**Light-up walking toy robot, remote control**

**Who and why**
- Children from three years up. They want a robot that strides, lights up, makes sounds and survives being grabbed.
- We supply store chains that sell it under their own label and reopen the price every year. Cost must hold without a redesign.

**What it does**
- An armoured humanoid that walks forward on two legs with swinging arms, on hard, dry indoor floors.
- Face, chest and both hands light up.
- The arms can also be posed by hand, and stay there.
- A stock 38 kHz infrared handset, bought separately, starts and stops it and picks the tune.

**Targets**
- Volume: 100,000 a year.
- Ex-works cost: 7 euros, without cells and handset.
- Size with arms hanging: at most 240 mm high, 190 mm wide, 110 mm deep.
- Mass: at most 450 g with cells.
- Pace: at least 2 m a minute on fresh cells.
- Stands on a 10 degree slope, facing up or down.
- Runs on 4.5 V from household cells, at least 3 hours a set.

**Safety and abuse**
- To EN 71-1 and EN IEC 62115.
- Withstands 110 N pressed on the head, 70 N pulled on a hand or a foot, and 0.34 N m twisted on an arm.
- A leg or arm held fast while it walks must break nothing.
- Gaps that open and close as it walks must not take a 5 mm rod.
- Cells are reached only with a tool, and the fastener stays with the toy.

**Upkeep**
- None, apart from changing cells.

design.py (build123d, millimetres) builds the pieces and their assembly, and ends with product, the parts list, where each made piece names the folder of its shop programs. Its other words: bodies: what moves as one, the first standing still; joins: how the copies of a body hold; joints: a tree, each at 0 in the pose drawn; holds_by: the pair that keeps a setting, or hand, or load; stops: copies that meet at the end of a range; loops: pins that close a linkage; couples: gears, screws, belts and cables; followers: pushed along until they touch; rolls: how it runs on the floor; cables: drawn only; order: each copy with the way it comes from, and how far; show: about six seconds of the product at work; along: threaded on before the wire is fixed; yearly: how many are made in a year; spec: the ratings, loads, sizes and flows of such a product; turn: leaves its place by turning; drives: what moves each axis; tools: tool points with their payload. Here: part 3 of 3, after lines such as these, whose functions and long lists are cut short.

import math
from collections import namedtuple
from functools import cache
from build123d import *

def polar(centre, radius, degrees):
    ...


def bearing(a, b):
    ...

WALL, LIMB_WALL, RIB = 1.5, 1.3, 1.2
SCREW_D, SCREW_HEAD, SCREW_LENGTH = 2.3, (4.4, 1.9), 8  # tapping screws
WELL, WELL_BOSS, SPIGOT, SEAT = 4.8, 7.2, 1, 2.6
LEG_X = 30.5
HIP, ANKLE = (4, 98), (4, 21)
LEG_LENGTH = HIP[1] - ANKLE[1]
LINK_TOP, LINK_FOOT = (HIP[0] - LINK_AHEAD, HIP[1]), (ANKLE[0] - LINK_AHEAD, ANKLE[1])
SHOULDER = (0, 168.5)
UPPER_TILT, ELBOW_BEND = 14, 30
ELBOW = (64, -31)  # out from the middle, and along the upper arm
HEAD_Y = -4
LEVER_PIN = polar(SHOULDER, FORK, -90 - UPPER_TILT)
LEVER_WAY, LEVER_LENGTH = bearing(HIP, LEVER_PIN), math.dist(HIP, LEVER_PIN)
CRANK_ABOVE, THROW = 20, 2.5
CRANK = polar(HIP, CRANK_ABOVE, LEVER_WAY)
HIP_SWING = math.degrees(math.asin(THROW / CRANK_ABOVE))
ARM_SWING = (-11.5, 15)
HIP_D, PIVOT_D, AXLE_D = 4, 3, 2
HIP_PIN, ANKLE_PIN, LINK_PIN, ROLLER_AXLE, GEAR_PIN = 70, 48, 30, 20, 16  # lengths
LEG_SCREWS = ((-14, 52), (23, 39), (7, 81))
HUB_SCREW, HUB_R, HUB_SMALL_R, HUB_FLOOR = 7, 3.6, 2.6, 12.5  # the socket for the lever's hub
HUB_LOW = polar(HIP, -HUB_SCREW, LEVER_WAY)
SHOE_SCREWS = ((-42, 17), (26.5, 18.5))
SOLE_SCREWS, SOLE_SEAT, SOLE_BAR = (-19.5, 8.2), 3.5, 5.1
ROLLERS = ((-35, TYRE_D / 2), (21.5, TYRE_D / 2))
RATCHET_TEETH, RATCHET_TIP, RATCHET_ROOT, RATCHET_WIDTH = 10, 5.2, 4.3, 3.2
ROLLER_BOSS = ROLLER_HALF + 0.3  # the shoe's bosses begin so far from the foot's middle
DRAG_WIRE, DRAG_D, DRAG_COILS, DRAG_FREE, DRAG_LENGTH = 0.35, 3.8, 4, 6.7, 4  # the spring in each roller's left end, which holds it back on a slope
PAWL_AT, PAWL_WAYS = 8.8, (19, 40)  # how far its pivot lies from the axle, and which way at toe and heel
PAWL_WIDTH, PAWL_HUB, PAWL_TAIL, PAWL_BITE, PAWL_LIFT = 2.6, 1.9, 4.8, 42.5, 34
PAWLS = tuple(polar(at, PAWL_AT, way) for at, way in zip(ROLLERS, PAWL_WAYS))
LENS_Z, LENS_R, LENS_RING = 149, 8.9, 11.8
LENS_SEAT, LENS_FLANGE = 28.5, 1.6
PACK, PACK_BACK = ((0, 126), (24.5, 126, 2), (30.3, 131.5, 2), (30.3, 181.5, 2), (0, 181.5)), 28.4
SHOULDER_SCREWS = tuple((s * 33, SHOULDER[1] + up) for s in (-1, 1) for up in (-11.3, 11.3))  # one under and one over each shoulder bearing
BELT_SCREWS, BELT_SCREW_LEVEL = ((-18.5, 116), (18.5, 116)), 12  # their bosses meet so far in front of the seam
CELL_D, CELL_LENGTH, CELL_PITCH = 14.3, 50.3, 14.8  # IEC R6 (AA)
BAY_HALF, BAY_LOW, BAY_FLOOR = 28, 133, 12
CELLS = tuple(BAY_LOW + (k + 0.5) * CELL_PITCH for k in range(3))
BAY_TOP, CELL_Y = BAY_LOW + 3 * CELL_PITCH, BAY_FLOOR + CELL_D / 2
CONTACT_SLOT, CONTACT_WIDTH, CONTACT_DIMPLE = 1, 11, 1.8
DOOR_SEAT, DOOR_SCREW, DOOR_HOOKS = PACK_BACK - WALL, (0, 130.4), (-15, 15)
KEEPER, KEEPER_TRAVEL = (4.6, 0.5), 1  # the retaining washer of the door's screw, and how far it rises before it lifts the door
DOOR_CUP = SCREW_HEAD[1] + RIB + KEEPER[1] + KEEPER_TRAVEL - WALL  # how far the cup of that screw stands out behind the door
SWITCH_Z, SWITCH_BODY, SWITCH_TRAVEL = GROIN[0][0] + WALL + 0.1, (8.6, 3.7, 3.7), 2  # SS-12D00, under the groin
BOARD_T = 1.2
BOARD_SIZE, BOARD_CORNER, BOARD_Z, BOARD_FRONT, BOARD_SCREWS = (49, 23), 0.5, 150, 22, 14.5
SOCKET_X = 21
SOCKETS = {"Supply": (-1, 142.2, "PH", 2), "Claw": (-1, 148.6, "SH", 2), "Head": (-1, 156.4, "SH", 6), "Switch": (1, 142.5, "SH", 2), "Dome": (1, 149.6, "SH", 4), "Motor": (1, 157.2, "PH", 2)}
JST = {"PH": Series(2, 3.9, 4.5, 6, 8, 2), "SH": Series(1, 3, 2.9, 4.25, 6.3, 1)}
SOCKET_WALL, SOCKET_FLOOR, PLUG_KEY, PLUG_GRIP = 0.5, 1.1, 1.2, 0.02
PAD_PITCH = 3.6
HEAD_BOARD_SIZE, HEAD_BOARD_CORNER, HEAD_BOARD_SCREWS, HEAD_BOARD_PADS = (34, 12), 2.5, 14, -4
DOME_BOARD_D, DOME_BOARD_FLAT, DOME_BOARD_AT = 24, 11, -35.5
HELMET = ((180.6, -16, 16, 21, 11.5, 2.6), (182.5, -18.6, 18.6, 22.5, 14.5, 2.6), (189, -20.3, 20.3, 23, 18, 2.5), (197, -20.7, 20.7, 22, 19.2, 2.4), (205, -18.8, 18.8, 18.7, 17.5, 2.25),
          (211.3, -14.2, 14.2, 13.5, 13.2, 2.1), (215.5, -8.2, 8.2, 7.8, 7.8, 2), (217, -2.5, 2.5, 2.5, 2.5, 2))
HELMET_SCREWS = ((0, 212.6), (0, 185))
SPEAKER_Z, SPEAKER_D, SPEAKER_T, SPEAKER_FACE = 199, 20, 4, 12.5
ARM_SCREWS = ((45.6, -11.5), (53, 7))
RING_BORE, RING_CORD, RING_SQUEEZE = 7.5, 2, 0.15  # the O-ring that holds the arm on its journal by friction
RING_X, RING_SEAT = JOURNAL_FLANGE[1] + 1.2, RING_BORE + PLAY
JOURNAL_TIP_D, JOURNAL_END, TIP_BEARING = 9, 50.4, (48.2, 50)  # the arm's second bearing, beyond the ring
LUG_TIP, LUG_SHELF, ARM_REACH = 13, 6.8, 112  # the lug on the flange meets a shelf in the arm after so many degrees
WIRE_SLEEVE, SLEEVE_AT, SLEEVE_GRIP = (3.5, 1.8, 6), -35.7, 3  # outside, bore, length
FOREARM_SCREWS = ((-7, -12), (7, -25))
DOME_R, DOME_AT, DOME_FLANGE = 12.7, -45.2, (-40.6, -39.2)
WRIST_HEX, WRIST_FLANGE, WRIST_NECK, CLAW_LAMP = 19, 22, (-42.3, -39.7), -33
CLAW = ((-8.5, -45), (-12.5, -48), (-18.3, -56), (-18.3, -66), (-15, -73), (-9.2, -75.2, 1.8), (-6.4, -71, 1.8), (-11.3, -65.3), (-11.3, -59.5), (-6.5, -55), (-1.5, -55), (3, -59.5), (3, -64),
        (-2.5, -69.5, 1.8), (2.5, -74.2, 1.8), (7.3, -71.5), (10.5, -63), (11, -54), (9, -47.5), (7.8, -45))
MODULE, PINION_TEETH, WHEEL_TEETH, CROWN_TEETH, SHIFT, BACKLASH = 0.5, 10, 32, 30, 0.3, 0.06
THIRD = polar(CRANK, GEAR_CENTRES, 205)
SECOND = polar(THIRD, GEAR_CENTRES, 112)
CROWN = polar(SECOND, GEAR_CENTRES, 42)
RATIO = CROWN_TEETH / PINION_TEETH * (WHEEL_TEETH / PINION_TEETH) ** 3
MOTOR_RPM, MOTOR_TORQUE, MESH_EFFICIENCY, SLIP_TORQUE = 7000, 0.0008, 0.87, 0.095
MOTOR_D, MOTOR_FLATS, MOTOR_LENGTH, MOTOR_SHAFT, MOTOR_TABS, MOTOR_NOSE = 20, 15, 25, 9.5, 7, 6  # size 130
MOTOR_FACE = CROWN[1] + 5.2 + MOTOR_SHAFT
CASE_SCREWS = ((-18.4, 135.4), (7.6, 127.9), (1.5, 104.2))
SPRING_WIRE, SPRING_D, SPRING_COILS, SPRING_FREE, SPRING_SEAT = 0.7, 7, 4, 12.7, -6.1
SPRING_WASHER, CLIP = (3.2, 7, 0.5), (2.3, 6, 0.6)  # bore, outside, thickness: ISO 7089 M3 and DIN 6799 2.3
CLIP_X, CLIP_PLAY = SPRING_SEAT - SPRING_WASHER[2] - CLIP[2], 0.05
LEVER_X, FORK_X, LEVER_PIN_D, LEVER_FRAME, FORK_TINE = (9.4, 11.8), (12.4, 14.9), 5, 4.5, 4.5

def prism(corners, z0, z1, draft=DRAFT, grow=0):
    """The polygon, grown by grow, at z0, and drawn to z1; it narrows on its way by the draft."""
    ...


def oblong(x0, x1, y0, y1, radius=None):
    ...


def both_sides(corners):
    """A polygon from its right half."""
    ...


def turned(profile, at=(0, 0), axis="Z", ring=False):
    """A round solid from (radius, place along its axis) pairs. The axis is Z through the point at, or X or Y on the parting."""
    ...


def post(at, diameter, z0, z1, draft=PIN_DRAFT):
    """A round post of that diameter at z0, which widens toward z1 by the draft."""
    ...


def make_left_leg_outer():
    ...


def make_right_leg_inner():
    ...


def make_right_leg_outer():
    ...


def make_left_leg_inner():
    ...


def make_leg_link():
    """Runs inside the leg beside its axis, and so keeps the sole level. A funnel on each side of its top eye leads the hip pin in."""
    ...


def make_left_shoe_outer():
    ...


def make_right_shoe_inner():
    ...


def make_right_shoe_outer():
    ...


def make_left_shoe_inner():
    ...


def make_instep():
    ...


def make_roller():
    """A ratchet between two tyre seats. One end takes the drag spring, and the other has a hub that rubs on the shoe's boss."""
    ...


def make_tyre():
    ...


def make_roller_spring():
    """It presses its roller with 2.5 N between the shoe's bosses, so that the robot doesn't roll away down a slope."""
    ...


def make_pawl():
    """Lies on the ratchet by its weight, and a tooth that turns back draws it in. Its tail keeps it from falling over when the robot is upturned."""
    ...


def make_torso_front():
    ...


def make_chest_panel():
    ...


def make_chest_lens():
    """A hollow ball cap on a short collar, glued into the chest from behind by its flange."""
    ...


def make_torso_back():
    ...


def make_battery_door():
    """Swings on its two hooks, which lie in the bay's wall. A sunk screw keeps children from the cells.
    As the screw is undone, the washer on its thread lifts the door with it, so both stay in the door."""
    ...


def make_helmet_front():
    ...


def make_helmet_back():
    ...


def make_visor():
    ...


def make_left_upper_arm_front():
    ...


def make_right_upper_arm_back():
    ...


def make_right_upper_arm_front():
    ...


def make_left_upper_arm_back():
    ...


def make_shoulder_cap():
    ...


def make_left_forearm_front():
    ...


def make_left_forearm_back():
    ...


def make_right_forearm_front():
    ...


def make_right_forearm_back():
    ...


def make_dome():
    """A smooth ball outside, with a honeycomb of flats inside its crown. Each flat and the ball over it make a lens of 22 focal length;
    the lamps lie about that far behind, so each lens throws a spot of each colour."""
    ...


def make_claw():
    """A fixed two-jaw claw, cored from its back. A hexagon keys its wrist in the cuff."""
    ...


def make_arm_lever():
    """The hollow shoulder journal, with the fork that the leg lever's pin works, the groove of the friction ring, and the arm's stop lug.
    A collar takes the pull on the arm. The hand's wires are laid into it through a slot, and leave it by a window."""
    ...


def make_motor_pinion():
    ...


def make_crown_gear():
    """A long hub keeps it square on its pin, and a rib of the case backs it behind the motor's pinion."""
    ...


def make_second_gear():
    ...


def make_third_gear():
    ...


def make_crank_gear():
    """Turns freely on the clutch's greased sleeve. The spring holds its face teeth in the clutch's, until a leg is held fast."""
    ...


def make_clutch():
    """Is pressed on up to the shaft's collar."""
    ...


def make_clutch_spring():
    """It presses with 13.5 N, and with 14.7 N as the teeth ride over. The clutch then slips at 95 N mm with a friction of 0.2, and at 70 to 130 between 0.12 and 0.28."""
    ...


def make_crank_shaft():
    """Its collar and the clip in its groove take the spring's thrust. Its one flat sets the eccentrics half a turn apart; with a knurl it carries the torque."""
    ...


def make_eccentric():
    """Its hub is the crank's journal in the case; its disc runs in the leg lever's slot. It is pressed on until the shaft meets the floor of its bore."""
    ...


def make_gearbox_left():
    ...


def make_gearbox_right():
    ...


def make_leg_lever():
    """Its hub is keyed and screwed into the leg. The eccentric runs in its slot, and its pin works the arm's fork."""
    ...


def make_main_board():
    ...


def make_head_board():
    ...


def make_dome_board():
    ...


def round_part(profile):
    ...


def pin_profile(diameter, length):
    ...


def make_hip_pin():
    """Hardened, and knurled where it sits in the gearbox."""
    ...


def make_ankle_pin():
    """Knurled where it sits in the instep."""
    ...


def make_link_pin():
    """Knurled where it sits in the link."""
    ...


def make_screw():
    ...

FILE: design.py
def make_retaining_washer():
    with BuildPart() as washer:
        add(turned([(SCREW_D / 2, 0), (KEEPER[0] / 2, 0), (KEEPER[0] / 2, KEEPER[1]), (SCREW_D / 2, KEEPER[1])], ring=True))
    return washer.part


def make_spring_washer():
    bore, outside, thick = SPRING_WASHER
    with BuildPart() as washer:
        add(turned([(bore / 2, 0), (outside / 2, 0), (outside / 2, thick), (bore / 2, thick)], ring=True))
    return washer.part


def make_shaft_clip():
    groove, outside, thick = CLIP
    with BuildPart() as clip:
        with BuildSketch():
            Circle(outside / 2)
            Circle(groove / 2, mode=Mode.SUBTRACT)
            Rectangle(outside, 1.94, align=(Align.MIN, Align.CENTER), mode=Mode.SUBTRACT)
        extrude(amount=thick)
    return clip.part


def plug_nose(series, ways, grow=0):
    """What of a plug lies in its socket: the block of contacts, and the key that lets it in one way round only."""
    size = JST[series]
    x, y = ((ways - 1) * size.pitch + size.ends) / 2 - SOCKET_WALL, size.width / 2 - SOCKET_WALL
    return prism(both_sides(((0, -y), (x, -y), (x, y), (PLUG_KEY / 2, y), (PLUG_KEY / 2, size.width / 2 - grow)))[1:], SOCKET_FLOOR, size.high, 0, grow)


def make_socket(series, ways):
    size = JST[series]
    with BuildPart() as socket:
        Box((ways - 1) * size.pitch + size.ends, size.width, size.high, align=(Align.CENTER, Align.CENTER, Align.MIN))
        add(plug_nose(series, ways), mode=Mode.SUBTRACT)
    return socket.part


def make_plug(series, ways):
    size = JST[series]
    with BuildPart() as plug:
        add(plug_nose(series, ways, PLUG_GRIP))
        with BuildSketch(Plane.XY.offset(size.high)):
            Rectangle((ways - 1) * size.pitch + size.ends, size.width)
        extrude(amount=size.mated - size.high)
    return plug.part


def make_friction_ring():
    with BuildPart() as ring:
        Torus((RING_BORE + RING_CORD) / 2, RING_CORD / 2)
    return ring.part


def make_wire_sleeve():
    """Slit, so that it goes onto a finished lead."""
    outside, bore, length = WIRE_SLEEVE
    with BuildPart() as sleeve:
        Cylinder(outside / 2, length)
        Cylinder(bore / 2, length, mode=Mode.SUBTRACT)
        Box(0.1, outside, length, align=(Align.CENTER, Align.MIN, Align.CENTER), mode=Mode.SUBTRACT)
    return sleeve.part


def make_cell():
    radius = CELL_D / 2
    return round_part([(radius - 0.4, 0), (radius, 0.5), (radius, 48.6), (radius - 0.4, 49.1), (2.55, 49.1), (2.55, CELL_LENGTH)])


def contact(poles, tab):
    """A stock battery contact: a barbed plate with a dimple for a cell's plus, or a conical spring for its minus, drawn as a plain cone at its fitted height."""
    half = CONTACT_WIDTH / 2 + (len(poles) - 1) * CELL_PITCH / 2
    with BuildPart() as part:
        add(prism(oblong(-half, half, -CELL_D / 2, CELL_D / 2), 0, 0.4, 0))
        add([prism(oblong(s * (half - 1.2), s * half, -CELL_D / 2, CELL_D / 2), 0, CONTACT_SLOT + 0.05, 0) for s in (1, -1)])
        if tab:
            add(prism(oblong(-1.3, 1.3, -CELL_D / 2 - 4.5, 0), 0, 0.4, 0))
        for k, pole in enumerate(poles):
            at = ((k - (len(poles) - 1) / 2) * CELL_PITCH, 0)
            if pole == "+":
                add(turned([(2.6, 0.4), (1.8, CONTACT_DIMPLE)], at))
            else:
                top = 2 * BAY_HALF - CONTACT_DIMPLE - CELL_LENGTH + 0.3
                add(turned([(3.8, 0.4), (2.4, top), (1.9, top), (3.3, 0.4)], at, ring=True))
    return part.part


def make_motor_can():
    with BuildPart() as can:
        with BuildSketch():
            Circle(MOTOR_D / 2)
            Rectangle(MOTOR_FLATS, MOTOR_D, mode=Mode.INTERSECT)
        extrude(amount=-MOTOR_LENGTH)
        add([post((0, 0), MOTOR_NOSE, 0, 1.6, 0), post((0, 0), 10, -MOTOR_LENGTH - 2, -MOTOR_LENGTH, 0)])
        add([prism(oblong(-1, 1, s * MOTOR_TABS - 0.2, s * MOTOR_TABS + 0.2), -MOTOR_LENGTH - 3, -MOTOR_LENGTH, 0) for s in (1, -1)])
        add(post((0, 0), 2.06, -MOTOR_LENGTH - 0.05, 2, 0), mode=Mode.SUBTRACT)
    return can.part


def make_motor_shaft():
    return round_part([(1, -MOTOR_LENGTH), (1, MOTOR_SHAFT - 0.2), (0.8, MOTOR_SHAFT)])


def make_switch_body():
    length, width, high = SWITCH_BODY
    with BuildPart() as switch:
        Box(length, width, high, align=(Align.CENTER, Align.CENTER, Align.MIN))
        with Locations((0, 0, high + 1.25)), GridLocations(2.5, 0, 3, 1):
            Box(0.6, 0.4, 2.5)
        Box(2 + SWITCH_TRAVEL, 2.1, 4, mode=Mode.SUBTRACT)
    return switch.part


def make_switch_knob():
    with BuildPart() as knob:
        with Locations((0, 0, 1.95)):
            Box(2, 2, 6, align=(Align.CENTER, Align.CENTER, Align.MAX))
    return knob.part


def make_speaker():
    radius = SPEAKER_D / 2
    with BuildPart() as speaker:
        add(turned([(5.5, -SPEAKER_T), (5.5, -2.2), (radius, -2), (radius, 0), (radius - 1.2, 0), (3, -0.9), (0, -0.4)]))
        with Locations((0, -7.3, -2.4)), GridLocations(4, 0, 2, 1):
            Box(2, 2, 0.8)
    return speaker.part


def make_claw_lamp():
    with BuildPart() as lamp:
        add(turned([(2.9, 0), (2.9, 1), (2.5, 1), (2.5, 6.1)]))
        with Locations((0, 0, 6.1)):
            Sphere(2.5)
        with Locations((0, 0, -2)), GridLocations(2.5, 0, 2, 1):
            Box(0.5, 0.5, 4)
    return lamp.part


# ---------------------------------------------------------------- places
FORWARD = Location(Plane.XZ)  # a half whose outside looks forward, drawn in (x, z)
BACKWARD = Rot(0, 0, 180) * FORWARD
LEFTWARD = Location(Plane.YZ)  # a half whose outside looks to the robot's left, drawn in (y, z)
RIGHTWARD = Rot(0, 0, 180) * LEFTWARD
SIDES = (1, -1)  # left, right
LEGS = [Pos(s * LEG_X, 0, 0) for s in SIDES]
HEAD = Pos(0, HEAD_Y, 0)
ARM = Pos(0, *SHOULDER) * Rot(-UPPER_TILT, 0, 0)
FOREARMS = [ARM * Pos(s * ELBOW[0], 0, ELBOW[1]) * Rot(-ELBOW_BEND, 0, 0) for s in SIDES]


def on_axis(at, turn=0, x=0, way=1):
    """The place of a piece whose Z runs across the robot through (y, z), leftward or rightward."""
    return Pos(x, *at) * (LEFTWARD if way > 0 else RIGHTWARD) * Rot(0, 0, way * turn)


def meshed(wheel, turn, pinion):
    """The turn at which a pinion's teeth lie in the gaps of a wheel that stands at turn."""
    way = bearing(wheel, pinion)
    return way + 180 - (0.5 - (way - turn) * WHEEL_TEETH / 360) * 360 / PINION_TEETH


CRANK_TURN = LEVER_WAY - 90
THIRD_TURN = meshed(CRANK, CRANK_TURN, THIRD)
SECOND_TURN = meshed(THIRD, THIRD_TURN, SECOND)
CROWN_TURN = meshed(SECOND, SECOND_TURN, CROWN)
PINION_TURN = 180 - ((90 - CROWN_TURN) * CROWN_TEETH / 360 + 0.5) * 360 / PINION_TEETH
MOTOR = Pos(0, CROWN[0], MOTOR_FACE) * Rot(180, 0, 0)


def on_board(name):
    """The place of a socket and its plug, with the row of pins upright."""
    side, z = SOCKETS[name][:2]
    return BACKWARD * Pos(-side * SOCKET_X, z, BOARD_T - BOARD_FRONT) * Rot(0, 0, 90)


def in_bay(side, z, depth=0):
    """A place on the bay's left or right wall, with Z toward the cells."""
    return Location(Plane((side * (BAY_HALF - depth), CELL_Y, z), x_dir=(0, 0, side), z_dir=(-side, 0, 0)))


if __name__ == "__main__":
    screw, hip_pin, ankle_pin, link_pin = make_screw(), make_hip_pin(), make_ankle_pin(), make_link_pin()
    roller_axle, gear_pin = (round_part(pin_profile(AXLE_D, length)) for length in (ROLLER_AXLE, GEAR_PIN))
    instep, link, roller, tyre, pawl = make_instep(), make_leg_link(), make_roller(), make_tyre(), make_pawl()
    roller_spring = make_roller_spring()
    cap, arm_lever, leg_lever, eccentric = make_shoulder_cap(), make_arm_lever(), make_leg_lever(), make_eccentric()
    cell, bridge, ring, sleeve = make_cell(), contact("+-", False), make_friction_ring(), make_wire_sleeve()
    assembly = Compound(children=[
        FORWARD * make_torso_front(),  # Torso front-1
        BACKWARD * make_torso_back(),  # Torso back-1
        FORWARD * make_chest_panel(),  # Chest panel-1
        FORWARD * Pos(0, LENS_Z, LENS_SEAT) * make_chest_lens(),  # Chest lens-1
        BACKWARD * Pos(0, 0, DOOR_SEAT) * make_battery_door(),  # Battery door-1
        *[BACKWARD * Pos(*at, SEAT) * screw for at in SHOULDER_SCREWS],  # Torso screw
        *[BACKWARD * Pos(*at, SEAT - BELT_SCREW_LEVEL) * screw for at in BELT_SCREWS],  # Torso screw
        BACKWARD * Pos(*DOOR_SCREW, PACK_BACK - SCREW_HEAD[1]) * screw,  # Door screw-1
        BACKWARD * Pos(*DOOR_SCREW, DOOR_SEAT - DOOR_CUP) * make_retaining_washer(),  # Retaining washer-1
        *[in_bay(s, z, 2 * BAY_HALF - CONTACT_DIMPLE - CELL_LENGTH) * cell for s, z in zip((-1, 1, -1), CELLS)],  # Cell
        in_bay(-1, CELLS[0]) * contact("-", True),  # Minus contact-1
        in_bay(1, CELLS[0] + CELL_PITCH / 2) * bridge,  # Bridge contact-1

        in_bay(-1, CELLS[1] + CELL_PITCH / 2) * Rot(0, 0, 180) * bridge,  # Bridge contact-2
        in_bay(1, CELLS[2]) * contact("+", True),  # Plus contact-1
        Pos(0, 0, SWITCH_Z) * make_switch_body(),  # Switch body-1
        Pos(SWITCH_TRAVEL / 2, 0, SWITCH_Z) * make_switch_knob(),  # Switch knob-1
        BACKWARD * Pos(0, BOARD_Z, -BOARD_FRONT) * make_main_board(),  # Main board-1
        *[BACKWARD * Pos(s * BOARD_SCREWS, BOARD_Z, BOARD_T - BOARD_FRONT) * screw for s in SIDES],  # Board screw
        on_board("Supply") * make_socket(*SOCKETS["Supply"][2:]),  # Supply socket-1
        on_board("Supply") * make_plug(*SOCKETS["Supply"][2:]),  # Supply plug-1
        on_board("Motor") * make_socket(*SOCKETS["Motor"][2:]),  # Motor socket-1
        on_board("Motor") * make_plug(*SOCKETS["Motor"][2:]),  # Motor plug-1
        on_board("Switch") * make_socket(*SOCKETS["Switch"][2:]),  # Switch socket-1
        on_board("Switch") * make_plug(*SOCKETS["Switch"][2:]),  # Switch plug-1
        on_board("Head") * make_socket(*SOCKETS["Head"][2:]),  # Head socket-1
        on_board("Head") * make_plug(*SOCKETS["Head"][2:]),  # Head plug-1
        on_board("Dome") * make_socket(*SOCKETS["Dome"][2:]),  # Dome socket-1
        on_board("Dome") * make_plug(*SOCKETS["Dome"][2:]),  # Dome plug-1
        on_board("Claw") * make_socket(*SOCKETS["Claw"][2:]),  # Claw socket-1
        on_board("Claw") * make_plug(*SOCKETS["Claw"][2:]),  # Claw plug-1
        HEAD * FORWARD * make_helmet_front(),  # Helmet front-1
        HEAD * BACKWARD * make_helmet_back(),  # Helmet back-1
        HEAD * FORWARD * make_visor(),  # Visor-1
        HEAD * BACKWARD * Pos(0, SPEAKER_Z, SPEAKER_FACE) * make_speaker(),  # Speaker-1
        HEAD * FORWARD * Pos(0, SPEAKER_Z, 0) * make_head_board(),  # Head board-1
        *[HEAD * FORWARD * Pos(s * HEAD_BOARD_SCREWS, SPEAKER_Z, BOARD_T) * screw for s in SIDES],  # Board screw
        *[HEAD * BACKWARD * Pos(*at, SEAT) * screw for at in HELMET_SCREWS],  # Helmet screw
        LEFTWARD * make_gearbox_left(),  # Gearbox left-1
        RIGHTWARD * make_gearbox_right(),  # Gearbox right-1
        *[on_axis(at, x=SEAT) * screw for at in CASE_SCREWS],  # Gearbox screw
        MOTOR * make_motor_can(),  # Motor-1
        MOTOR * make_motor_shaft(),  # Motor shaft-1
        Pos(0, CROWN[0], MOTOR_FACE - MOTOR_SHAFT) * Rot(0, 0, PINION_TURN) * make_motor_pinion(),  # Motor pinion-1
        *[on_axis(at, x=-GEAR_PIN / 2) * gear_pin for at in (CROWN, SECOND, THIRD)],  # Gear pin
        on_axis(CROWN, CROWN_TURN) * make_crown_gear(),  # Crown gear-1
        on_axis(SECOND, SECOND_TURN) * make_second_gear(),  # Second gear-1
        on_axis(THIRD, THIRD_TURN) * make_third_gear(),  # Third gear-1
        on_axis(CRANK, CRANK_TURN) * make_crank_gear(),  # Crank gear-1
        on_axis(CRANK, CRANK_TURN) * make_clutch(),  # Clutch-1
        on_axis(CRANK, x=SPRING_SEAT) * make_clutch_spring(),  # Clutch spring-1
        on_axis(CRANK, x=SPRING_SEAT - SPRING_WASHER[2]) * make_spring_washer(),  # Spring washer-1
        on_axis(CRANK, CRANK_TURN, CLIP_X) * make_shaft_clip(),  # Shaft clip-1
        on_axis(CRANK, CRANK_TURN) * make_crank_shaft(),  # Crank shaft-1
        *[on_axis(CRANK, CRANK_TURN + phase, way=s) * eccentric for s, phase in zip(SIDES, (0, 180))],  # Eccentric
        *[on_axis(at, x=-HIP_PIN / 2) * hip_pin for at in (HIP, LINK_TOP)],  # Hip pin
        *[on_axis(HIP, CRANK_TURN, way=s) * leg_lever for s in SIDES],  # Leg lever
        *[on_axis(HUB_LOW, x=s * (LEG_X - HUB_FLOOR + WALL), way=s) * screw for s in SIDES],  # Lever screw
        LEGS[0] * LEFTWARD * make_left_leg_outer(),  # Left leg outer-1
        LEGS[0] * RIGHTWARD * make_left_leg_inner(),  # Left leg inner-1
        LEGS[1] * RIGHTWARD * make_right_leg_outer(),  # Right leg outer-1
        LEGS[1] * LEFTWARD * make_right_leg_inner(),  # Right leg inner-1
        *[on_axis(at, x=s * (LEG_X - SEAT), way=-s) * screw for s in SIDES for at in LEG_SCREWS],  # Leg screw
        *[leg * on_axis(LINK_FOOT) * link for leg in LEGS],  # Leg link
        *[leg * on_axis(ANKLE, x=-ANKLE_PIN / 2) * ankle_pin for leg in LEGS],  # Ankle pin
        *[leg * on_axis(LINK_FOOT, x=-LINK_PIN / 2) * link_pin for leg in LEGS],  # Link pin
        LEGS[0] * LEFTWARD * make_left_shoe_outer(),  # Left shoe outer-1
        LEGS[0] * RIGHTWARD * make_left_shoe_inner(),  # Left shoe inner-1
        LEGS[1] * RIGHTWARD * make_right_shoe_outer(),  # Right shoe outer-1
        LEGS[1] * LEFTWARD * make_right_shoe_inner(),  # Right shoe inner-1
        *[on_axis(at, x=s * (LEG_X - SEAT), way=-s) * screw for s in SIDES for at in SHOE_SCREWS],  # Shoe screw
        *[leg * instep for leg in LEGS],  # Instep
        *[leg * Pos(0, y, SOLE_SEAT) * Rot(180, 0, 0) * screw for leg in LEGS for y in SOLE_SCREWS],  # Sole screw
        *[leg * on_axis(at, x=-ROLLER_AXLE / 2) * roller_axle for leg in LEGS for at in ROLLERS],  # Roller axle
        *[leg * on_axis(at, way) * roller for leg in LEGS for at, way in zip(ROLLERS, PAWL_WAYS)],  # Roller
        *[leg * on_axis(at, x=ROLLER_BOSS - DRAG_LENGTH) * roller_spring for leg in LEGS for at in ROLLERS],  # Roller spring
        *[leg * on_axis(at, x=s * RATCHET_WIDTH / 2, way=s) * tyre for leg in LEGS for at in ROLLERS for s in SIDES],  # Tyre
        *[leg * on_axis(at, way) * pawl for leg in LEGS for at, way in zip(PAWLS, PAWL_WAYS)],  # Pawl
        *[ARM * Rot(0, 0, turn) * arm_lever for turn in (0, 180)],  # Arm lever
        *[on_axis(SHOULDER, x=s * RING_X) * ring for s in SIDES],  # Friction ring
        *[ARM * Pos(s * ELBOW[0], 0, SLEEVE_AT) * sleeve for s in SIDES],  # Wire sleeve
        ARM * FORWARD * make_left_upper_arm_front(),  # Left upper arm front-1
        ARM * BACKWARD * make_left_upper_arm_back(),  # Left upper arm back-1
        ARM * FORWARD * make_right_upper_arm_front(),  # Right upper arm front-1
        ARM * BACKWARD * make_right_upper_arm_back(),  # Right upper arm back-1
        *[ARM * BACKWARD * Pos(-s * x, y, SEAT) * screw for s in SIDES for x, y in ARM_SCREWS],  # Arm screw
        *[ARM * Rot(0, 0, turn) * cap for turn in (0, 180)],  # Shoulder cap
        FOREARMS[0] * FORWARD * make_left_forearm_front(),  # Left forearm front-1
        FOREARMS[0] * BACKWARD * make_left_forearm_back(),  # Left forearm back-1
        FOREARMS[1] * FORWARD * make_right_forearm_front(),  # Right forearm front-1
        FOREARMS[1] * BACKWARD * make_right_forearm_back(),  # Right forearm back-1
        *[forearm * BACKWARD * Pos(-x, y, SEAT) * screw for forearm in FOREARMS for x, y in FOREARM_SCREWS],  # Forearm screw
        FOREARMS[0] * Pos(0, 0, DOME_AT) * Rot(180, 0, 0) * make_dome(),  # Dome-1
        FOREARMS[0] * Pos(0, 0, DOME_BOARD_AT + BOARD_T) * Rot(180, 0, 0) * make_dome_board(),  # Dome board-1
        FOREARMS[1] * FORWARD * make_claw(),  # Claw-1
        FOREARMS[1] * Pos(0, 0, CLAW_LAMP) * Rot(180, 0, 0) * make_claw_lamp(),  # Claw lamp-1
    ])


# ---------------------------------------------------------------- the product
RED, SILVER, BLUE, WHITE = "#9c1424 plastic", "#cfc6c0 paint", "#1446e6 clear plastic", "white plastic"
ACROSS = [1, 0, 0]
HANDS = ("Left", "Right")
ACETAL = "acetal (POM)"


def made(material, finish, *names, **more):
    return {name: {"folder": name.lower().replace(" ", "_"), "material": material, "finish": finish, **more} for name in names}


def bought(name, *names, **more):
    return {piece: {"bought": name, **more} for piece in names}


def some(name, side, count):
    """The copies of a piece that belong to the left (0) or right (1) limb, which has count of them."""
    return [f"{name}-{side * count + k + 1}" for k in range(count)]


def put(copies, way=None, travel=None):
    copies = [copies] if isinstance(copies, str) else copies
    return {"put": copies, "from": [round(v, 4) for v in way], "travel": travel} if way else {"put": copies}


def group(name, *steps):
    return {"group": name, "steps": list(steps)}


def hinge(name, on, moves, at, x=0, swing=None, **more):
    return {"name": name, "type": "hinge", "on": on, "moves": moves, "at": [x, *at], "axis": ACROSS, **({"range": [-swing, swing]} if swing else {}), **more}


def turned_by(place, way):
    return tuple((Location((0, 0, 0), place.orientation) * Pos(way)).position)


def limbs(k):
    """Bodies, joints, loops, joins and order of assembly of the left (0) or right (1) leg and arm."""
    s, Hand, hand, n = SIDES[k], HANDS[k], HANDS[k].lower(), k + 1
    leg, foot, link, fork, arm = (f"{hand} {name}" for name in ("leg", "foot", "link", "fork", "arm"))
    x, inward = s * LEG_X, (-s, 0, 0)
    upper, fore = ([f"{Hand} {name} {half}-1" for half in ("front", "back")] for name in ("upper arm", "forearm"))
    tip = (["Dome-1", "Dome board-1"], ["Claw-1", "Claw lamp-1"])[k]
    rollers = [(f"{hand} {end}", 2 * k + i) for i, end in enumerate(("toe", "heel"))]
    bodies = {
        leg: [f"{Hand} leg outer-1", f"{Hand} leg inner-1", f"Leg lever-{n}", f"Lever screw-{n}", *some("Leg screw", k, 3)],
        link: [f"Leg link-{n}", f"Link pin-{n}"],
        foot: [f"Instep-{n}", f"Ankle pin-{n}", f"{Hand} shoe outer-1", f"{Hand} shoe inner-1", *some("Shoe screw", k, 2), *some("Sole screw", k, 2), *some("Roller axle", k, 2)],
        fork: [f"Arm lever-{n}", f"Friction ring-{n}"],
        arm: [*upper, *fore, f"Shoulder cap-{n}", f"Wire sleeve-{n}", *tip, *some("Arm screw", k, 2), *some("Forearm screw", k, 2)],
        **{f"{name} roller": [f"Roller-{i + 1}", f"Roller spring-{i + 1}", *some("Tyre", i, 2)] for name, i in rollers},
        **{f"{name} pawl": [f"Pawl-{i + 1}"] for name, i in rollers},
    }
    joints = [
        hinge(f"{hand} hip", "torso", leg, HIP, s * 14, HIP_SWING), hinge(f"{hand} ankle", leg, foot, ANKLE, x, HIP_SWING),
        hinge(link, "torso", link, LINK_TOP, x, HIP_SWING), hinge(f"{hand} shoulder", "torso", fork, SHOULDER, s * 30, range=list(ARM_SWING)),
        hinge(f"{hand} arm slip", fork, arm, SHOULDER, s * RING_X, ARM_REACH, holds_by=[f"Friction ring-{n}", upper[0]]),
        *(hinge(f"{name} roller", foot, f"{name} roller", ROLLERS[i % 2], x) for name, i in rollers),
        *(hinge(f"{name} pawl", foot, f"{name} pawl", PAWLS[i % 2], x, range=[-PAWL_LIFT, 1]) for name, i in rollers),
    ]
    loops = [
        {"between": [leg, "crank"], "type": "slot", "at": [s * sum(LEVER_X) / 2, *polar(CRANK, s * THROW, LEVER_WAY)], "axis": ACROSS, "along": [0, *polar((0, 0), 1, LEVER_WAY)]},
        {"between": [link, foot], "at": [x, *LINK_FOOT], "axis": ACROSS},
        {"between": [fork, leg], "type": "slot", "at": [s * sum(FORK_X) / 2, *LEVER_PIN], "axis": ACROSS, "along": [0, *polar((0, 0), 1, 90 - UPPER_TILT)]},
    ]
    joins = [[f"Link pin-{n}", f"Leg link-{n}", "press"], [f"Ankle pin-{n}", f"Instep-{n}", "press"], *([f"Shoulder cap-{n}", half, "glue"] for half in upper),
             *([tyre, f"Roller-{i + 1}", "press"] for _, i in rollers for tyre in some("Tyre", i, 2))]
    behind, under = turned_by(ARM, (0, 1, 0)), turned_by(FOREARMS[k], (0, 1, 0))
    order = [
        *(group(f"{name} roller", put(f"Roller-{i + 1}"), *(put(tyre, (way, 0, 0), 10) for tyre, way in zip(some("Tyre", i, 2), SIDES))) for name, i in rollers),
        group(f"{hand} instep", put(f"Instep-{n}"), put(f"Leg link-{n}", (0, 0, -1), 100), put(f"Link pin-{n}", inward, 45), put(f"Ankle pin-{n}", inward, 55)),
        group(f"{hand} shoe", put(f"{Hand} shoe outer-1"), put(some("Roller axle", k, 2), inward, 30),
              *[put(some("Roller spring", k, 2), inward, 30), *(put(f"@{name} roller", inward, 30) for name, _ in rollers)][::s],  # the springs lie under the left foot's rollers, and on the right one's
              put(some("Pawl", k, 2), inward, 20), put(f"{Hand} shoe inner-1", inward, 30), put(some("Shoe screw", k, 2), inward, 35)),
        group(f"{hand} lever", put(f"{Hand} leg inner-1"), put(f"Leg lever-{n}", inward, 25), put(f"Lever screw-{n}", (s, 0, 0), 25)),
        group(leg, put(f"{Hand} leg outer-1"), put(f"@{hand} instep", inward, 60), put(f"@{hand} lever", inward, 40),
              put(some("Leg screw", k, 3), inward, 35), put(f"@{hand} shoe", (0, 0, -1), 40), put(some("Sole screw", k, 2), (0, 0, -1), 15)),
        group(fork, put(f"Arm lever-{n}"), put(f"Friction ring-{n}", (s, 0, 0), 10)),
        group(f"{hand} upper arm", put(upper[0]), put(f"@{fork}", behind, 25), put(f"Wire sleeve-{n}", behind, 15), put(upper[1], behind, 25), put(some("Arm screw", k, 2), behind, 30),
              put(f"Shoulder cap-{n}", turned_by(ARM, (0, 0, 1)), 25)),
        group(arm, put(fore[0]), put(tip, under, 25), put(f"@{hand} upper arm", under, 30), put(fore[1], under, 30), put(some("Forearm screw", k, 2), under, 30)),
    ]
    followers = [{"joint": f"{name} pawl", "between": [f"Pawl-{i + 1}", f"Roller-{i + 1}"], "toward": 1} for name, i in rollers]
    wheels = [[f"{name} roller", *some("Tyre", i, 2)] for name, i in rollers]
    stops = [{"joint": f"{hand} arm slip", "at": at, "between": [f"Arm lever-{n}", half]} for at, half in zip((-ARM_REACH, ARM_REACH), upper)]
    return dict(bodies=bodies, joints=joints, stops=stops, loops=loops, joins=joins, order=order, followers=followers, wheels=wheels)


LEFT, RIGHT = limbs(0), limbs(1)
STEP = 2 * LEG_LENGTH * THROW / CRANK_ABOVE  # the robot goes on by this much with each leg

# ---------------------------------------------------------------- harness
THIN, THICK = 0.7, 1  # 30 AWG in the SH plugs, 26 AWG in the PH plugs


def lead(diameter, colour, *points):
    """A wire that runs smoothly through points: (x, y, z) on the torso, or (body, place)."""
    points = [(p[0], Vector(p[1])) if isinstance(p[0], str) else ("torso", Vector(p)) for p in points]
    runs = [(b - a).normalized() for (_, a), (_, b) in zip(points, points[1:])]
    ways = [(a + b).normalized() for a, b in zip(runs[:1] + runs, runs + runs[-1:])]
    return {"d": diameter, "finish": f"{colour} plastic", "through": [[name, [round(v, 2) for v in at], [round(v, 3) for v in way]] for (name, at), way in zip(points, ways)]}


def pin(socket, k):
    """Where the wire of pin k + 1 lies in its plug, and where it has left it. Pin 1 is the lowest."""
    side, z, series, ways = SOCKETS[socket]
    return [(side * SOCKET_X, BOARD_T - BOARD_FRONT + JST[series].mated + out, z + (k - (ways - 1) / 2) * JST[series].pitch) for out in (-1, 1.5)]


def hand_lead(side, k, colours):
    """From the main board up through the journal's window, and down the arm through the clamped sleeve to the dome board or the claw's lamp."""
    s, fork, arm, n = SIDES[side], f"{HANDS[side].lower()} fork", f"{HANDS[side].lower()} arm", k - (len(colours) - 1) / 2
    start = pin(("Dome", "Claw")[side], k)
    z = start[0][2]
    aside, ahead = polar((0, 0), 0.5, 90 + 360 * (k + 0.5 * (len(colours) > 2)) / len(colours))
    journal = [(fork, (s * x, -n * THIN, v)) for x, v in ((24, -7.5), (26.5, -2.3), (32, 0), (JOURNAL_END - 0.5, 0))]
    upper = [(arm, (s * x, -n * THIN, v)) for x, v in ((54.3, -3.2), (56.8, -10), (60, -20))]
    sleeve = [(arm, (s * ELBOW[0] + aside, -ahead, SLEEVE_AT + along)) for along in (7, 3.5, -3.5, -5.5)]
    end = (0, n * PAD_PITCH, DOME_BOARD_AT + BOARD_T) if side == 0 else (n * 2.5, 0, CLAW_LAMP + 3.5)
    fore = [(0, 4.5 + n * THIN, -15), (*end[:2], end[2] + 6), end]
    return lead(THIN, colours[k], *start, (s * 22.5, -4, z - 1), (s * 23.5, 1.5 - n, 154),
                *((name, (ARM * Pos(at)).position) for name, at in journal + upper + sleeve), *((arm, (FOREARMS[side] * Pos(at)).position) for at in fore))


def head_lead(k, colour, neck, *rest):
    """From the main board up in front of the right journal, through the notch of its rib, and up the neck beside the chin screw."""
    start, y = pin("Head", k), -5.5 - 0.8 * k
    over = [(-SOCKET_X, y - 1.2, 162 + k / 2), (-SOCKET_X, y - 0.8, 171), (-17, y, 176), (-11.5, y, 175.4)]
    return lead(THIN, colour, *start, *over, (neck - 3, (y - 7.6) / 2, 175.4), (neck, -7.6, 179.5), (neck, -7.6, 184.5), *rest)


def head_board_lead(k, colour, neck):
    x, z = (k - 2.5) * PAD_PITCH, SPEAKER_Z + HEAD_BOARD_PADS
    return head_lead(k, colour, neck, ((x + neck) / 2, -10.5, z - 5), (x, -9.6, z - 0.9), (x, -6.6, z), (x, HEAD_Y - BOARD_T, z))


def speaker_lead(k, colour, s):
    face = HEAD_Y + SPEAKER_FACE - 2.7
    return head_lead(k, colour, s * 5.4, (s * 4.6, -4.5, 189.8), (s * 2.4, 1.5, SPEAKER_Z - 7.4), (s * 2, face, SPEAKER_Z - 7.3))


def motor_lead(k, colour, s):
    """From the main board up in front of the left journal, and through the notch of its rib to a tab of the motor."""
    y, tab = -6.6 - 1.6 * k, CROWN[0] + s * MOTOR_TABS
    return lead(THICK, colour, *pin("Motor", k), (SOCKET_X, y, 162 + k), (SOCKET_X, y, 171), (17, y, 176.1), (11.5, y, 175), (6, (y + 3 * tab) / 4, 173.4), (0.9, tab, MOTOR_TOP))


def switch_lead(k, colour):
    """Up behind the gearbox, and forward along the left flank."""
    d = 0.9 * k
    return lead(THIN, colour, (2.5 * k, 0.2, SWITCH_TOP), (3.8 + d, 3, 90), (6.2 + d, 7.5, 91.2), (6.2 + d, 11.8, 97), (6 + d, 15, 112), (6 + d, 15.2, 122.5), (10.5, 15, 127 - d),
                (16.5, 11.5, 127.6 - d), (20.5, 5, 130 - d), (22, -1, 137 - d), (21.5, -6, 142.6 - d), *pin("Switch", 1 - k)[::-1])


def service_loop(k):
    """Slack in the right flank, so that the supply is plugged while the back still stands 45 off."""
    d = 1.3 * k
    return [(-18.2 - d, 2, 126.5), (-17 - d, -6, 124.8), (-17.5 - d, -13, 128), (-20 - d, -12, 134), (-22.5 - d, -4, 135.5), (-23 - d, 1.5, 139.5), (-21.5, -2, 141.8 + 2 * k), *pin("Supply", k)[::-1]]


TAB_X, TAB_Y = BAY_HALF - 0.4, CELL_Y - CELL_D / 2 - 3.7
MOTOR_TOP, SWITCH_TOP = MOTOR_FACE + MOTOR_LENGTH + 2.6, SWITCH_Z + SWITCH_BODY[2] + 2
HARNESS = [
    lead(THICK, "black", (-TAB_X, TAB_Y, CELLS[0]), (-26.8, 5, 138.5), (-23, 5, 132), *service_loop(0)),
    lead(THICK, "red", (TAB_X, TAB_Y, CELLS[2]), (27, 8, 160), (27, 7.5, 148), (24.5, 6.5, 136), (21, 9.2, 130.2), (16, 13.5, 129.8), (8, 14.5, 129.8), (-8, 14.5, 129.8), (-16, 11.5, 129.3),
         *service_loop(1)),
    switch_lead(0, "white"), switch_lead(1, "grey"),
    motor_lead(0, "black", 1), motor_lead(1, "red", -1),
    *(head_board_lead(*way) for way in ((1, "red", -4.4), (2, "black", -3.5), (3, "yellow", 3.5), (4, "blue", 4.4))),
    speaker_lead(0, "white", -1), speaker_lead(5, "white", 1),
    *(hand_lead(0, k, ("black", "red", "green", "blue")) for k in range(4)),
    *(hand_lead(1, k, ("black", "blue")) for k in range(2)),
]

product = {
    "name": "Light-up walking toy robot",
    "yearly": 100000,
    "pieces": {
        **made("ABS", RED, "Torso front", "Torso back", "Battery door", "Helmet front", "Helmet back", "Instep",
               *(f"{hand} {name}" for hand in HANDS for name in ("leg outer", "leg inner", "upper arm front", "upper arm back", "forearm front", "forearm back"))),
        **made("ABS", SILVER, "Chest panel", "Shoulder cap"),
        **made("ABS", SILVER, *(f"{hand} shoe {half}" for hand in HANDS for half in ("outer", "inner")), inside=RED),
        **made("PC", BLUE, "Visor", "Chest lens", "Claw"),
        **made("PC", "clear", "Dome"),
        **made("ABS", "black plastic", "Gearbox left", "Gearbox right", "Leg link"),
        **made(ACETAL, WHITE, "Motor pinion", "Second gear", "Crank gear", "Eccentric", "Arm lever", "Roller"),
        **made("PA6", WHITE, "Crown gear", "Third gear", "Clutch", "Leg lever", "Pawl"),
        **made("TPE", "black rubber", "Tyre"),
        **made("cold-heading steel C10C", "steel", "Crank shaft", "Ankle pin", "Link pin"),
        **made("bolt steel 23MnB4", "steel", "Hip pin"),
        **made("spring steel", "steel", "Clutch spring", "Roller spring"),
        **made("FR4", "green plastic", "Main board", "Head board", "Dome board"),
        **bought(f"TAPPING {SCREW_D}x{SCREW_LENGTH}", *(f"{name} screw" for name in ("Torso", "Door", "Board", "Helmet", "Gearbox", "Lever", "Leg", "Shoe", "Sole", "Arm", "Forearm"))),
        **bought(f"ISO2338 {AXLE_D}x{ROLLER_AXLE}", "Roller axle"),
        **bought(f"ISO2338 {AXLE_D}x{GEAR_PIN}", "Gear pin"),
        **bought(f"ORING {RING_BORE}x{RING_CORD}", "Friction ring", finish="black rubber"),
        **bought("slit silicone cable sleeve {} x {} x {}".format(*WIRE_SLEEVE), "Wire sleeve", finish="white rubber", material="silicone", grams=0.05),
        **bought("nylon retaining washer for a {} screw, {} x {}".format(SCREW_D, *KEEPER), "Retaining washer", finish=WHITE, material="PA6", grams=0.01),
        **bought("ISO7089 M3", "Spring washer"),
        **bought(f"DIN6799 {CLIP[0]}", "Shaft clip"),
        **{f"{name} {part}": {"bought": f"JST {series} {kind}, {ways} ways, {JST[series].amps} A", "finish": WHITE, "material": "PA6", "grams": 0.1}
           for name, (_, _, series, ways) in SOCKETS.items() for part, kind in (("socket", "top-entry socket"), ("plug", "plug with crimped contacts"))},
        **bought("CELL AA", "Cell", grams=23),
        **bought("LED 5", "Claw lamp", finish=BLUE),
        **bought("brushed DC motor, size 130, knurled shaft, 4.5 V 0.35 A, 7000 rpm at 0.8 mN m", "Motor", finish="zinc steel", material="steel", grams=17),
        **bought("brushed DC motor, size 130, knurled shaft, 4.5 V 0.35 A, 7000 rpm at 0.8 mN m", "Motor shaft", finish="steel", material="steel", grams=0.9),
        **bought("slide switch SS-12D00, 0.5 A", "Switch body", finish="zinc steel", material="steel", grams=0.3),
        **bought("slide switch SS-12D00, 0.5 A", "Switch knob", finish="black plastic", material="PA6", grams=0.1),
        **bought("speaker 20 mm, 8 ohm 0.5 W", "Speaker", finish="black plastic", material="steel", grams=3),
        **bought("AA battery contact, plus, with solder tab", "Plus contact", finish="nickel", material="steel", grams=0.5),
        **bought("AA battery spring contact, minus, 8 mm free, with solder tab", "Minus contact", finish="nickel", material="spring steel", grams=0.7, flexible=True),
        **bought("AA battery spring contact, plus and minus, 8 mm free", "Bridge contact", finish="nickel", material="spring steel", grams=1.3, flexible=True),
    },
    "bodies": {
        "torso": ["Torso front-1"],
        "switch": ["Switch knob-1"],
        "rotor": ["Motor shaft-1", "Motor pinion-1"],
        "crown gear": ["Crown gear-1"], "second gear": ["Second gear-1"], "third gear": ["Third gear-1"],
        "crank": ["Crank shaft-1", "Crank gear-1", "Clutch-1", "Clutch spring-1", "Spring washer-1", "Shaft clip-1", "Eccentric-1", "Eccentric-2"],
        **LEFT["bodies"], **RIGHT["bodies"],
    },
    "joins": [
        ["Chest panel-1", "Torso front-1", "glue"], ["Chest lens-1", "Torso front-1", "glue"], ["Visor-1", "Helmet front-1", "glue"], ["Speaker-1", "Helmet back-1", "glue"],
        ["Motor pinion-1", "Motor shaft-1", "press"], *([name, "Crank shaft-1", "press"] for name in ("Clutch-1", "Eccentric-1", "Eccentric-2")),
        *([f"Hip pin-{n}", f"Gearbox {hand}-1", "press"] for n in (1, 2) for hand in ("left", "right")),
        ["Shaft clip-1", "Crank shaft-1", "snap"],
        *([f"{name} socket-1", "Main board-1", "solder"] for name in SOCKETS), *([f"{name} plug-1", f"{name} socket-1", "press"] for name in SOCKETS),
        *LEFT["joins"], *RIGHT["joins"],
    ],
    "joints": [
        hinge("crank", "torso", "crank", CRANK),
        hinge("third gear", "torso", "third gear", THIRD), hinge("second gear", "torso", "second gear", SECOND), hinge("crown gear", "torso", "crown gear", CROWN),
        {"name": "motor", "type": "hinge", "on": "torso", "moves": "rotor", "at": [0, CROWN[0], MOTOR_FACE], "axis": [0, 0, 1]},
        {"name": "switch", "type": "slide", "on": "torso", "moves": "switch", "at": [0, 0, SWITCH_Z], "axis": ACROSS, "range": [-SWITCH_TRAVEL, 0], "holds_by": ["Switch body-1", "Switch knob-1"]},
        *LEFT["joints"], *RIGHT["joints"],
    ],
    "stops": [*({"joint": "switch", "at": at, "between": ["Switch knob-1", "Switch body-1"]} for at in (-SWITCH_TRAVEL, 0)), *LEFT["stops"], *RIGHT["stops"]],
    "loops": [*LEFT["loops"], *RIGHT["loops"]],
    "couples": [
        {"follows": "third gear", "drive": "crank", "ratio": -WHEEL_TEETH / PINION_TEETH, "between": ["Third gear-1", "Crank gear-1"]},
        {"follows": "second gear", "drive": "third gear", "ratio": -WHEEL_TEETH / PINION_TEETH, "between": ["Second gear-1", "Third gear-1"]},
        {"follows": "crown gear", "drive": "second gear", "ratio": -WHEEL_TEETH / PINION_TEETH, "between": ["Crown gear-1", "Second gear-1"]},
        {"follows": "motor", "drive": "crown gear", "ratio": CROWN_TEETH / PINION_TEETH, "between": ["Motor pinion-1", "Crown gear-1"]},
    ],
    "followers": [*LEFT["followers"], *RIGHT["followers"]],
    "rolls": {"along": [0, -1, 0], "wheels": [*LEFT["wheels"], *RIGHT["wheels"]]},
    # The peak is what the clutch passes; the motor would give twice as much.
    "drives": [{"joint": "crank", "by": ["Motor-1", "Motor shaft-1"], "rated": round(MOTOR_TORQUE * RATIO * MESH_EFFICIENCY**4, 3), "peak": SLIP_TORQUE, "speed": round(6 * MOTOR_RPM / RATIO)}],
    # One rail: three AA cells give 4.5 V, 0.5 A while it walks and plays, 1.1 A with a leg held, and 1.8 A for the moment of a start. They reach the main board by a 2 A plug and 26 AWG.
    # There a 1.1 A resettable fuse, the polarity guard Q3 and the power MOSFET Q4 (4 A each) follow. The slide switch works only the gates of those two, with 0.05 mA, and so stops everything.
    # Motor, 0.25 A walking, 0.35 A rated, 0.75 A when the clutch slips, 1.4 A at a start: MOSFET Q1, by a 2 A plug and a pair over the left shoulder.
    # The controller reads its current on a shunt and stops it when it stays high; a resettable fuse of its own, which holds 0.35 A and opens at 0.7 A, backs that up.
    # Speaker, 0.22 A at most: the sound chip's transistor Q2, by a pair up the neck. Infrared receiver and visor lamps: pins of the controller, by four wires up the neck.
    # The chest lamp stands on the main board. Dome lamps, 12 mA each: pins of the controller, by four wires through the left journal. Claw lamp, 8 mA: the chest lamp's pin, by a pair through the right one.
    # There is no brake, encoder or fan. Switched on, it walks, flashes and plays by itself; a stock 38 kHz infrared handset stops and starts it, and picks the tune.
    "cables": HARNESS,
    # Neither hand grips, so neither carries a load.
    "tools": [{"on": name, "at": [round(v, 1) for v in (forearm * Pos(0, 0, tip)).position], "payload_kg": 0}
              for name, forearm, tip in zip(("Dome-1", "Claw-1"), FOREARMS, (DOME_AT - DOME_R, min(corner[1] for corner in CLAW)))],
    # Each lead comes with its plug, is soldered to its part on the bench, and is laid into slots and open halves; only the plugs have steps here
    "order": [
        group("motor", put(["Motor-1", "Motor shaft-1"]), put("Motor pinion-1", (0, 0, -1), 10)),
        group("crank", put("Crank shaft-1"), *(put(name, (-1, 0, 0), 20) for name in ("Clutch-1", "Crank gear-1", "Clutch spring-1", "Spring washer-1")),
              put("Shaft clip-1", (0, *polar((0, 0), -1, CRANK_TURN)), 6)),
        group("board", put("Main board-1"), put([f"{name} socket-1" for name in SOCKETS], (0, 1, 0), 10)),
        *LEFT["order"], *RIGHT["order"],
        group("front", put("Torso front-1"), put("Chest lens-1", (0, 1, 0), 45), put("Chest panel-1", (0, -1, 0), 35), put("@board", (0, 1, 0), 30), put(some("Board screw", 0, 2), (0, 1, 0), 35)),
        group("back", put("Torso back-1"), put(["Minus contact-1", "Bridge contact-1", "Bridge contact-2", "Plus contact-1"], (0, 1, 0), 25)),
        group("door", put("Battery door-1"), put("Retaining washer-1", (0, -1, 0), 5)),
        group("face", put("Helmet front-1"), put("Visor-1", (0, 1, 0), 30)),
        group("head", put("Helmet back-1"), put("Speaker-1", (0, -1, 0), 20), put("Head board-1", (0, -1, 0), 10), put(some("Board screw", 1, 2), (0, -1, 0), 15),
              put("@face", (0, -1, 0), 20), put(some("Helmet screw", 0, 2), (0, 1, 0), 30)),
        put("Gearbox right-1"), put(some("Gear pin", 0, 3), ACROSS, 20), put("Crown gear-1", ACROSS, 20), put("@motor", ACROSS, 20), put("Second gear-1", ACROSS, 20),
        put("@crank", ACROSS, 25), put("Third gear-1", ACROSS, 20), put("Gearbox left-1", ACROSS, 20), put(some("Gearbox screw", 0, 3), ACROSS, 20),
        put("Eccentric-1", ACROSS, 10), put("Eccentric-2", (-1, 0, 0), 10), put(some("Hip pin", 0, 2), ACROSS, 50),
        put("@left leg", ACROSS, 35), put("@right leg", (-1, 0, 0), 35), put("@left arm", ACROSS, 40), put("@right arm", (-1, 0, 0), 40),
        put("@front", (0, -1, 0), 80), put(["Switch body-1", "Switch knob-1"], (0, 1, 0), 40), put("@head", (0, 1, 0), 45),
        *(put(f"{name} plug-1", (0, 1, 0), 25) for name in ("Motor", "Head", "Dome", "Claw", "Switch", "Supply")), put("@back", (0, 1, 0), 45),
        put(some("Torso screw", 0, 6), (0, 1, 0), 50), put(some("Cell", 0, 3), (0, 1, 0), 20),
        {"put": ["@door"], "turn": {"at": [0, PACK_BACK, BAY_TOP - 0.2], "axis": ACROSS, "angle": 25}, "path": [[0, 0, -0.5], [0, 10, 0]]}, put("Door screw-1", (0, 1, 0), 10),
    ],
    "show": [{"light": True, "seconds": 0.6}, {"move": {"crank": 360 * 6, "roll": 12 * STEP}, "seconds": 6 * 60 * RATIO / MOTOR_RPM, "steady": True}],
    # The mass is an estimate: 340 g, and 70 g of cells. The loads are the push, pull and twist of the usual tests of toys.
    "spec": {"size": [170, None, 220], "grams": 410, "volts": 4.5,
             "loads": [{"on": "Helmet back-1", "newtons": 110, "way": [0, 0, -1], "at": [0, HEAD_Y, HELMET[-1][0]]},
                       {"on": "Claw-1", "newtons": 70, "way": [round(v, 3) for v in turned_by(FOREARMS[1], (0, 0, -1))]},
                       {"on": "Instep-1", "newtons": 70, "way": [0, 0, -1]},
                       *({"joint": f"{hand.lower()} arm slip", "newton_metres": 0.34} for hand in HANDS)]},
}
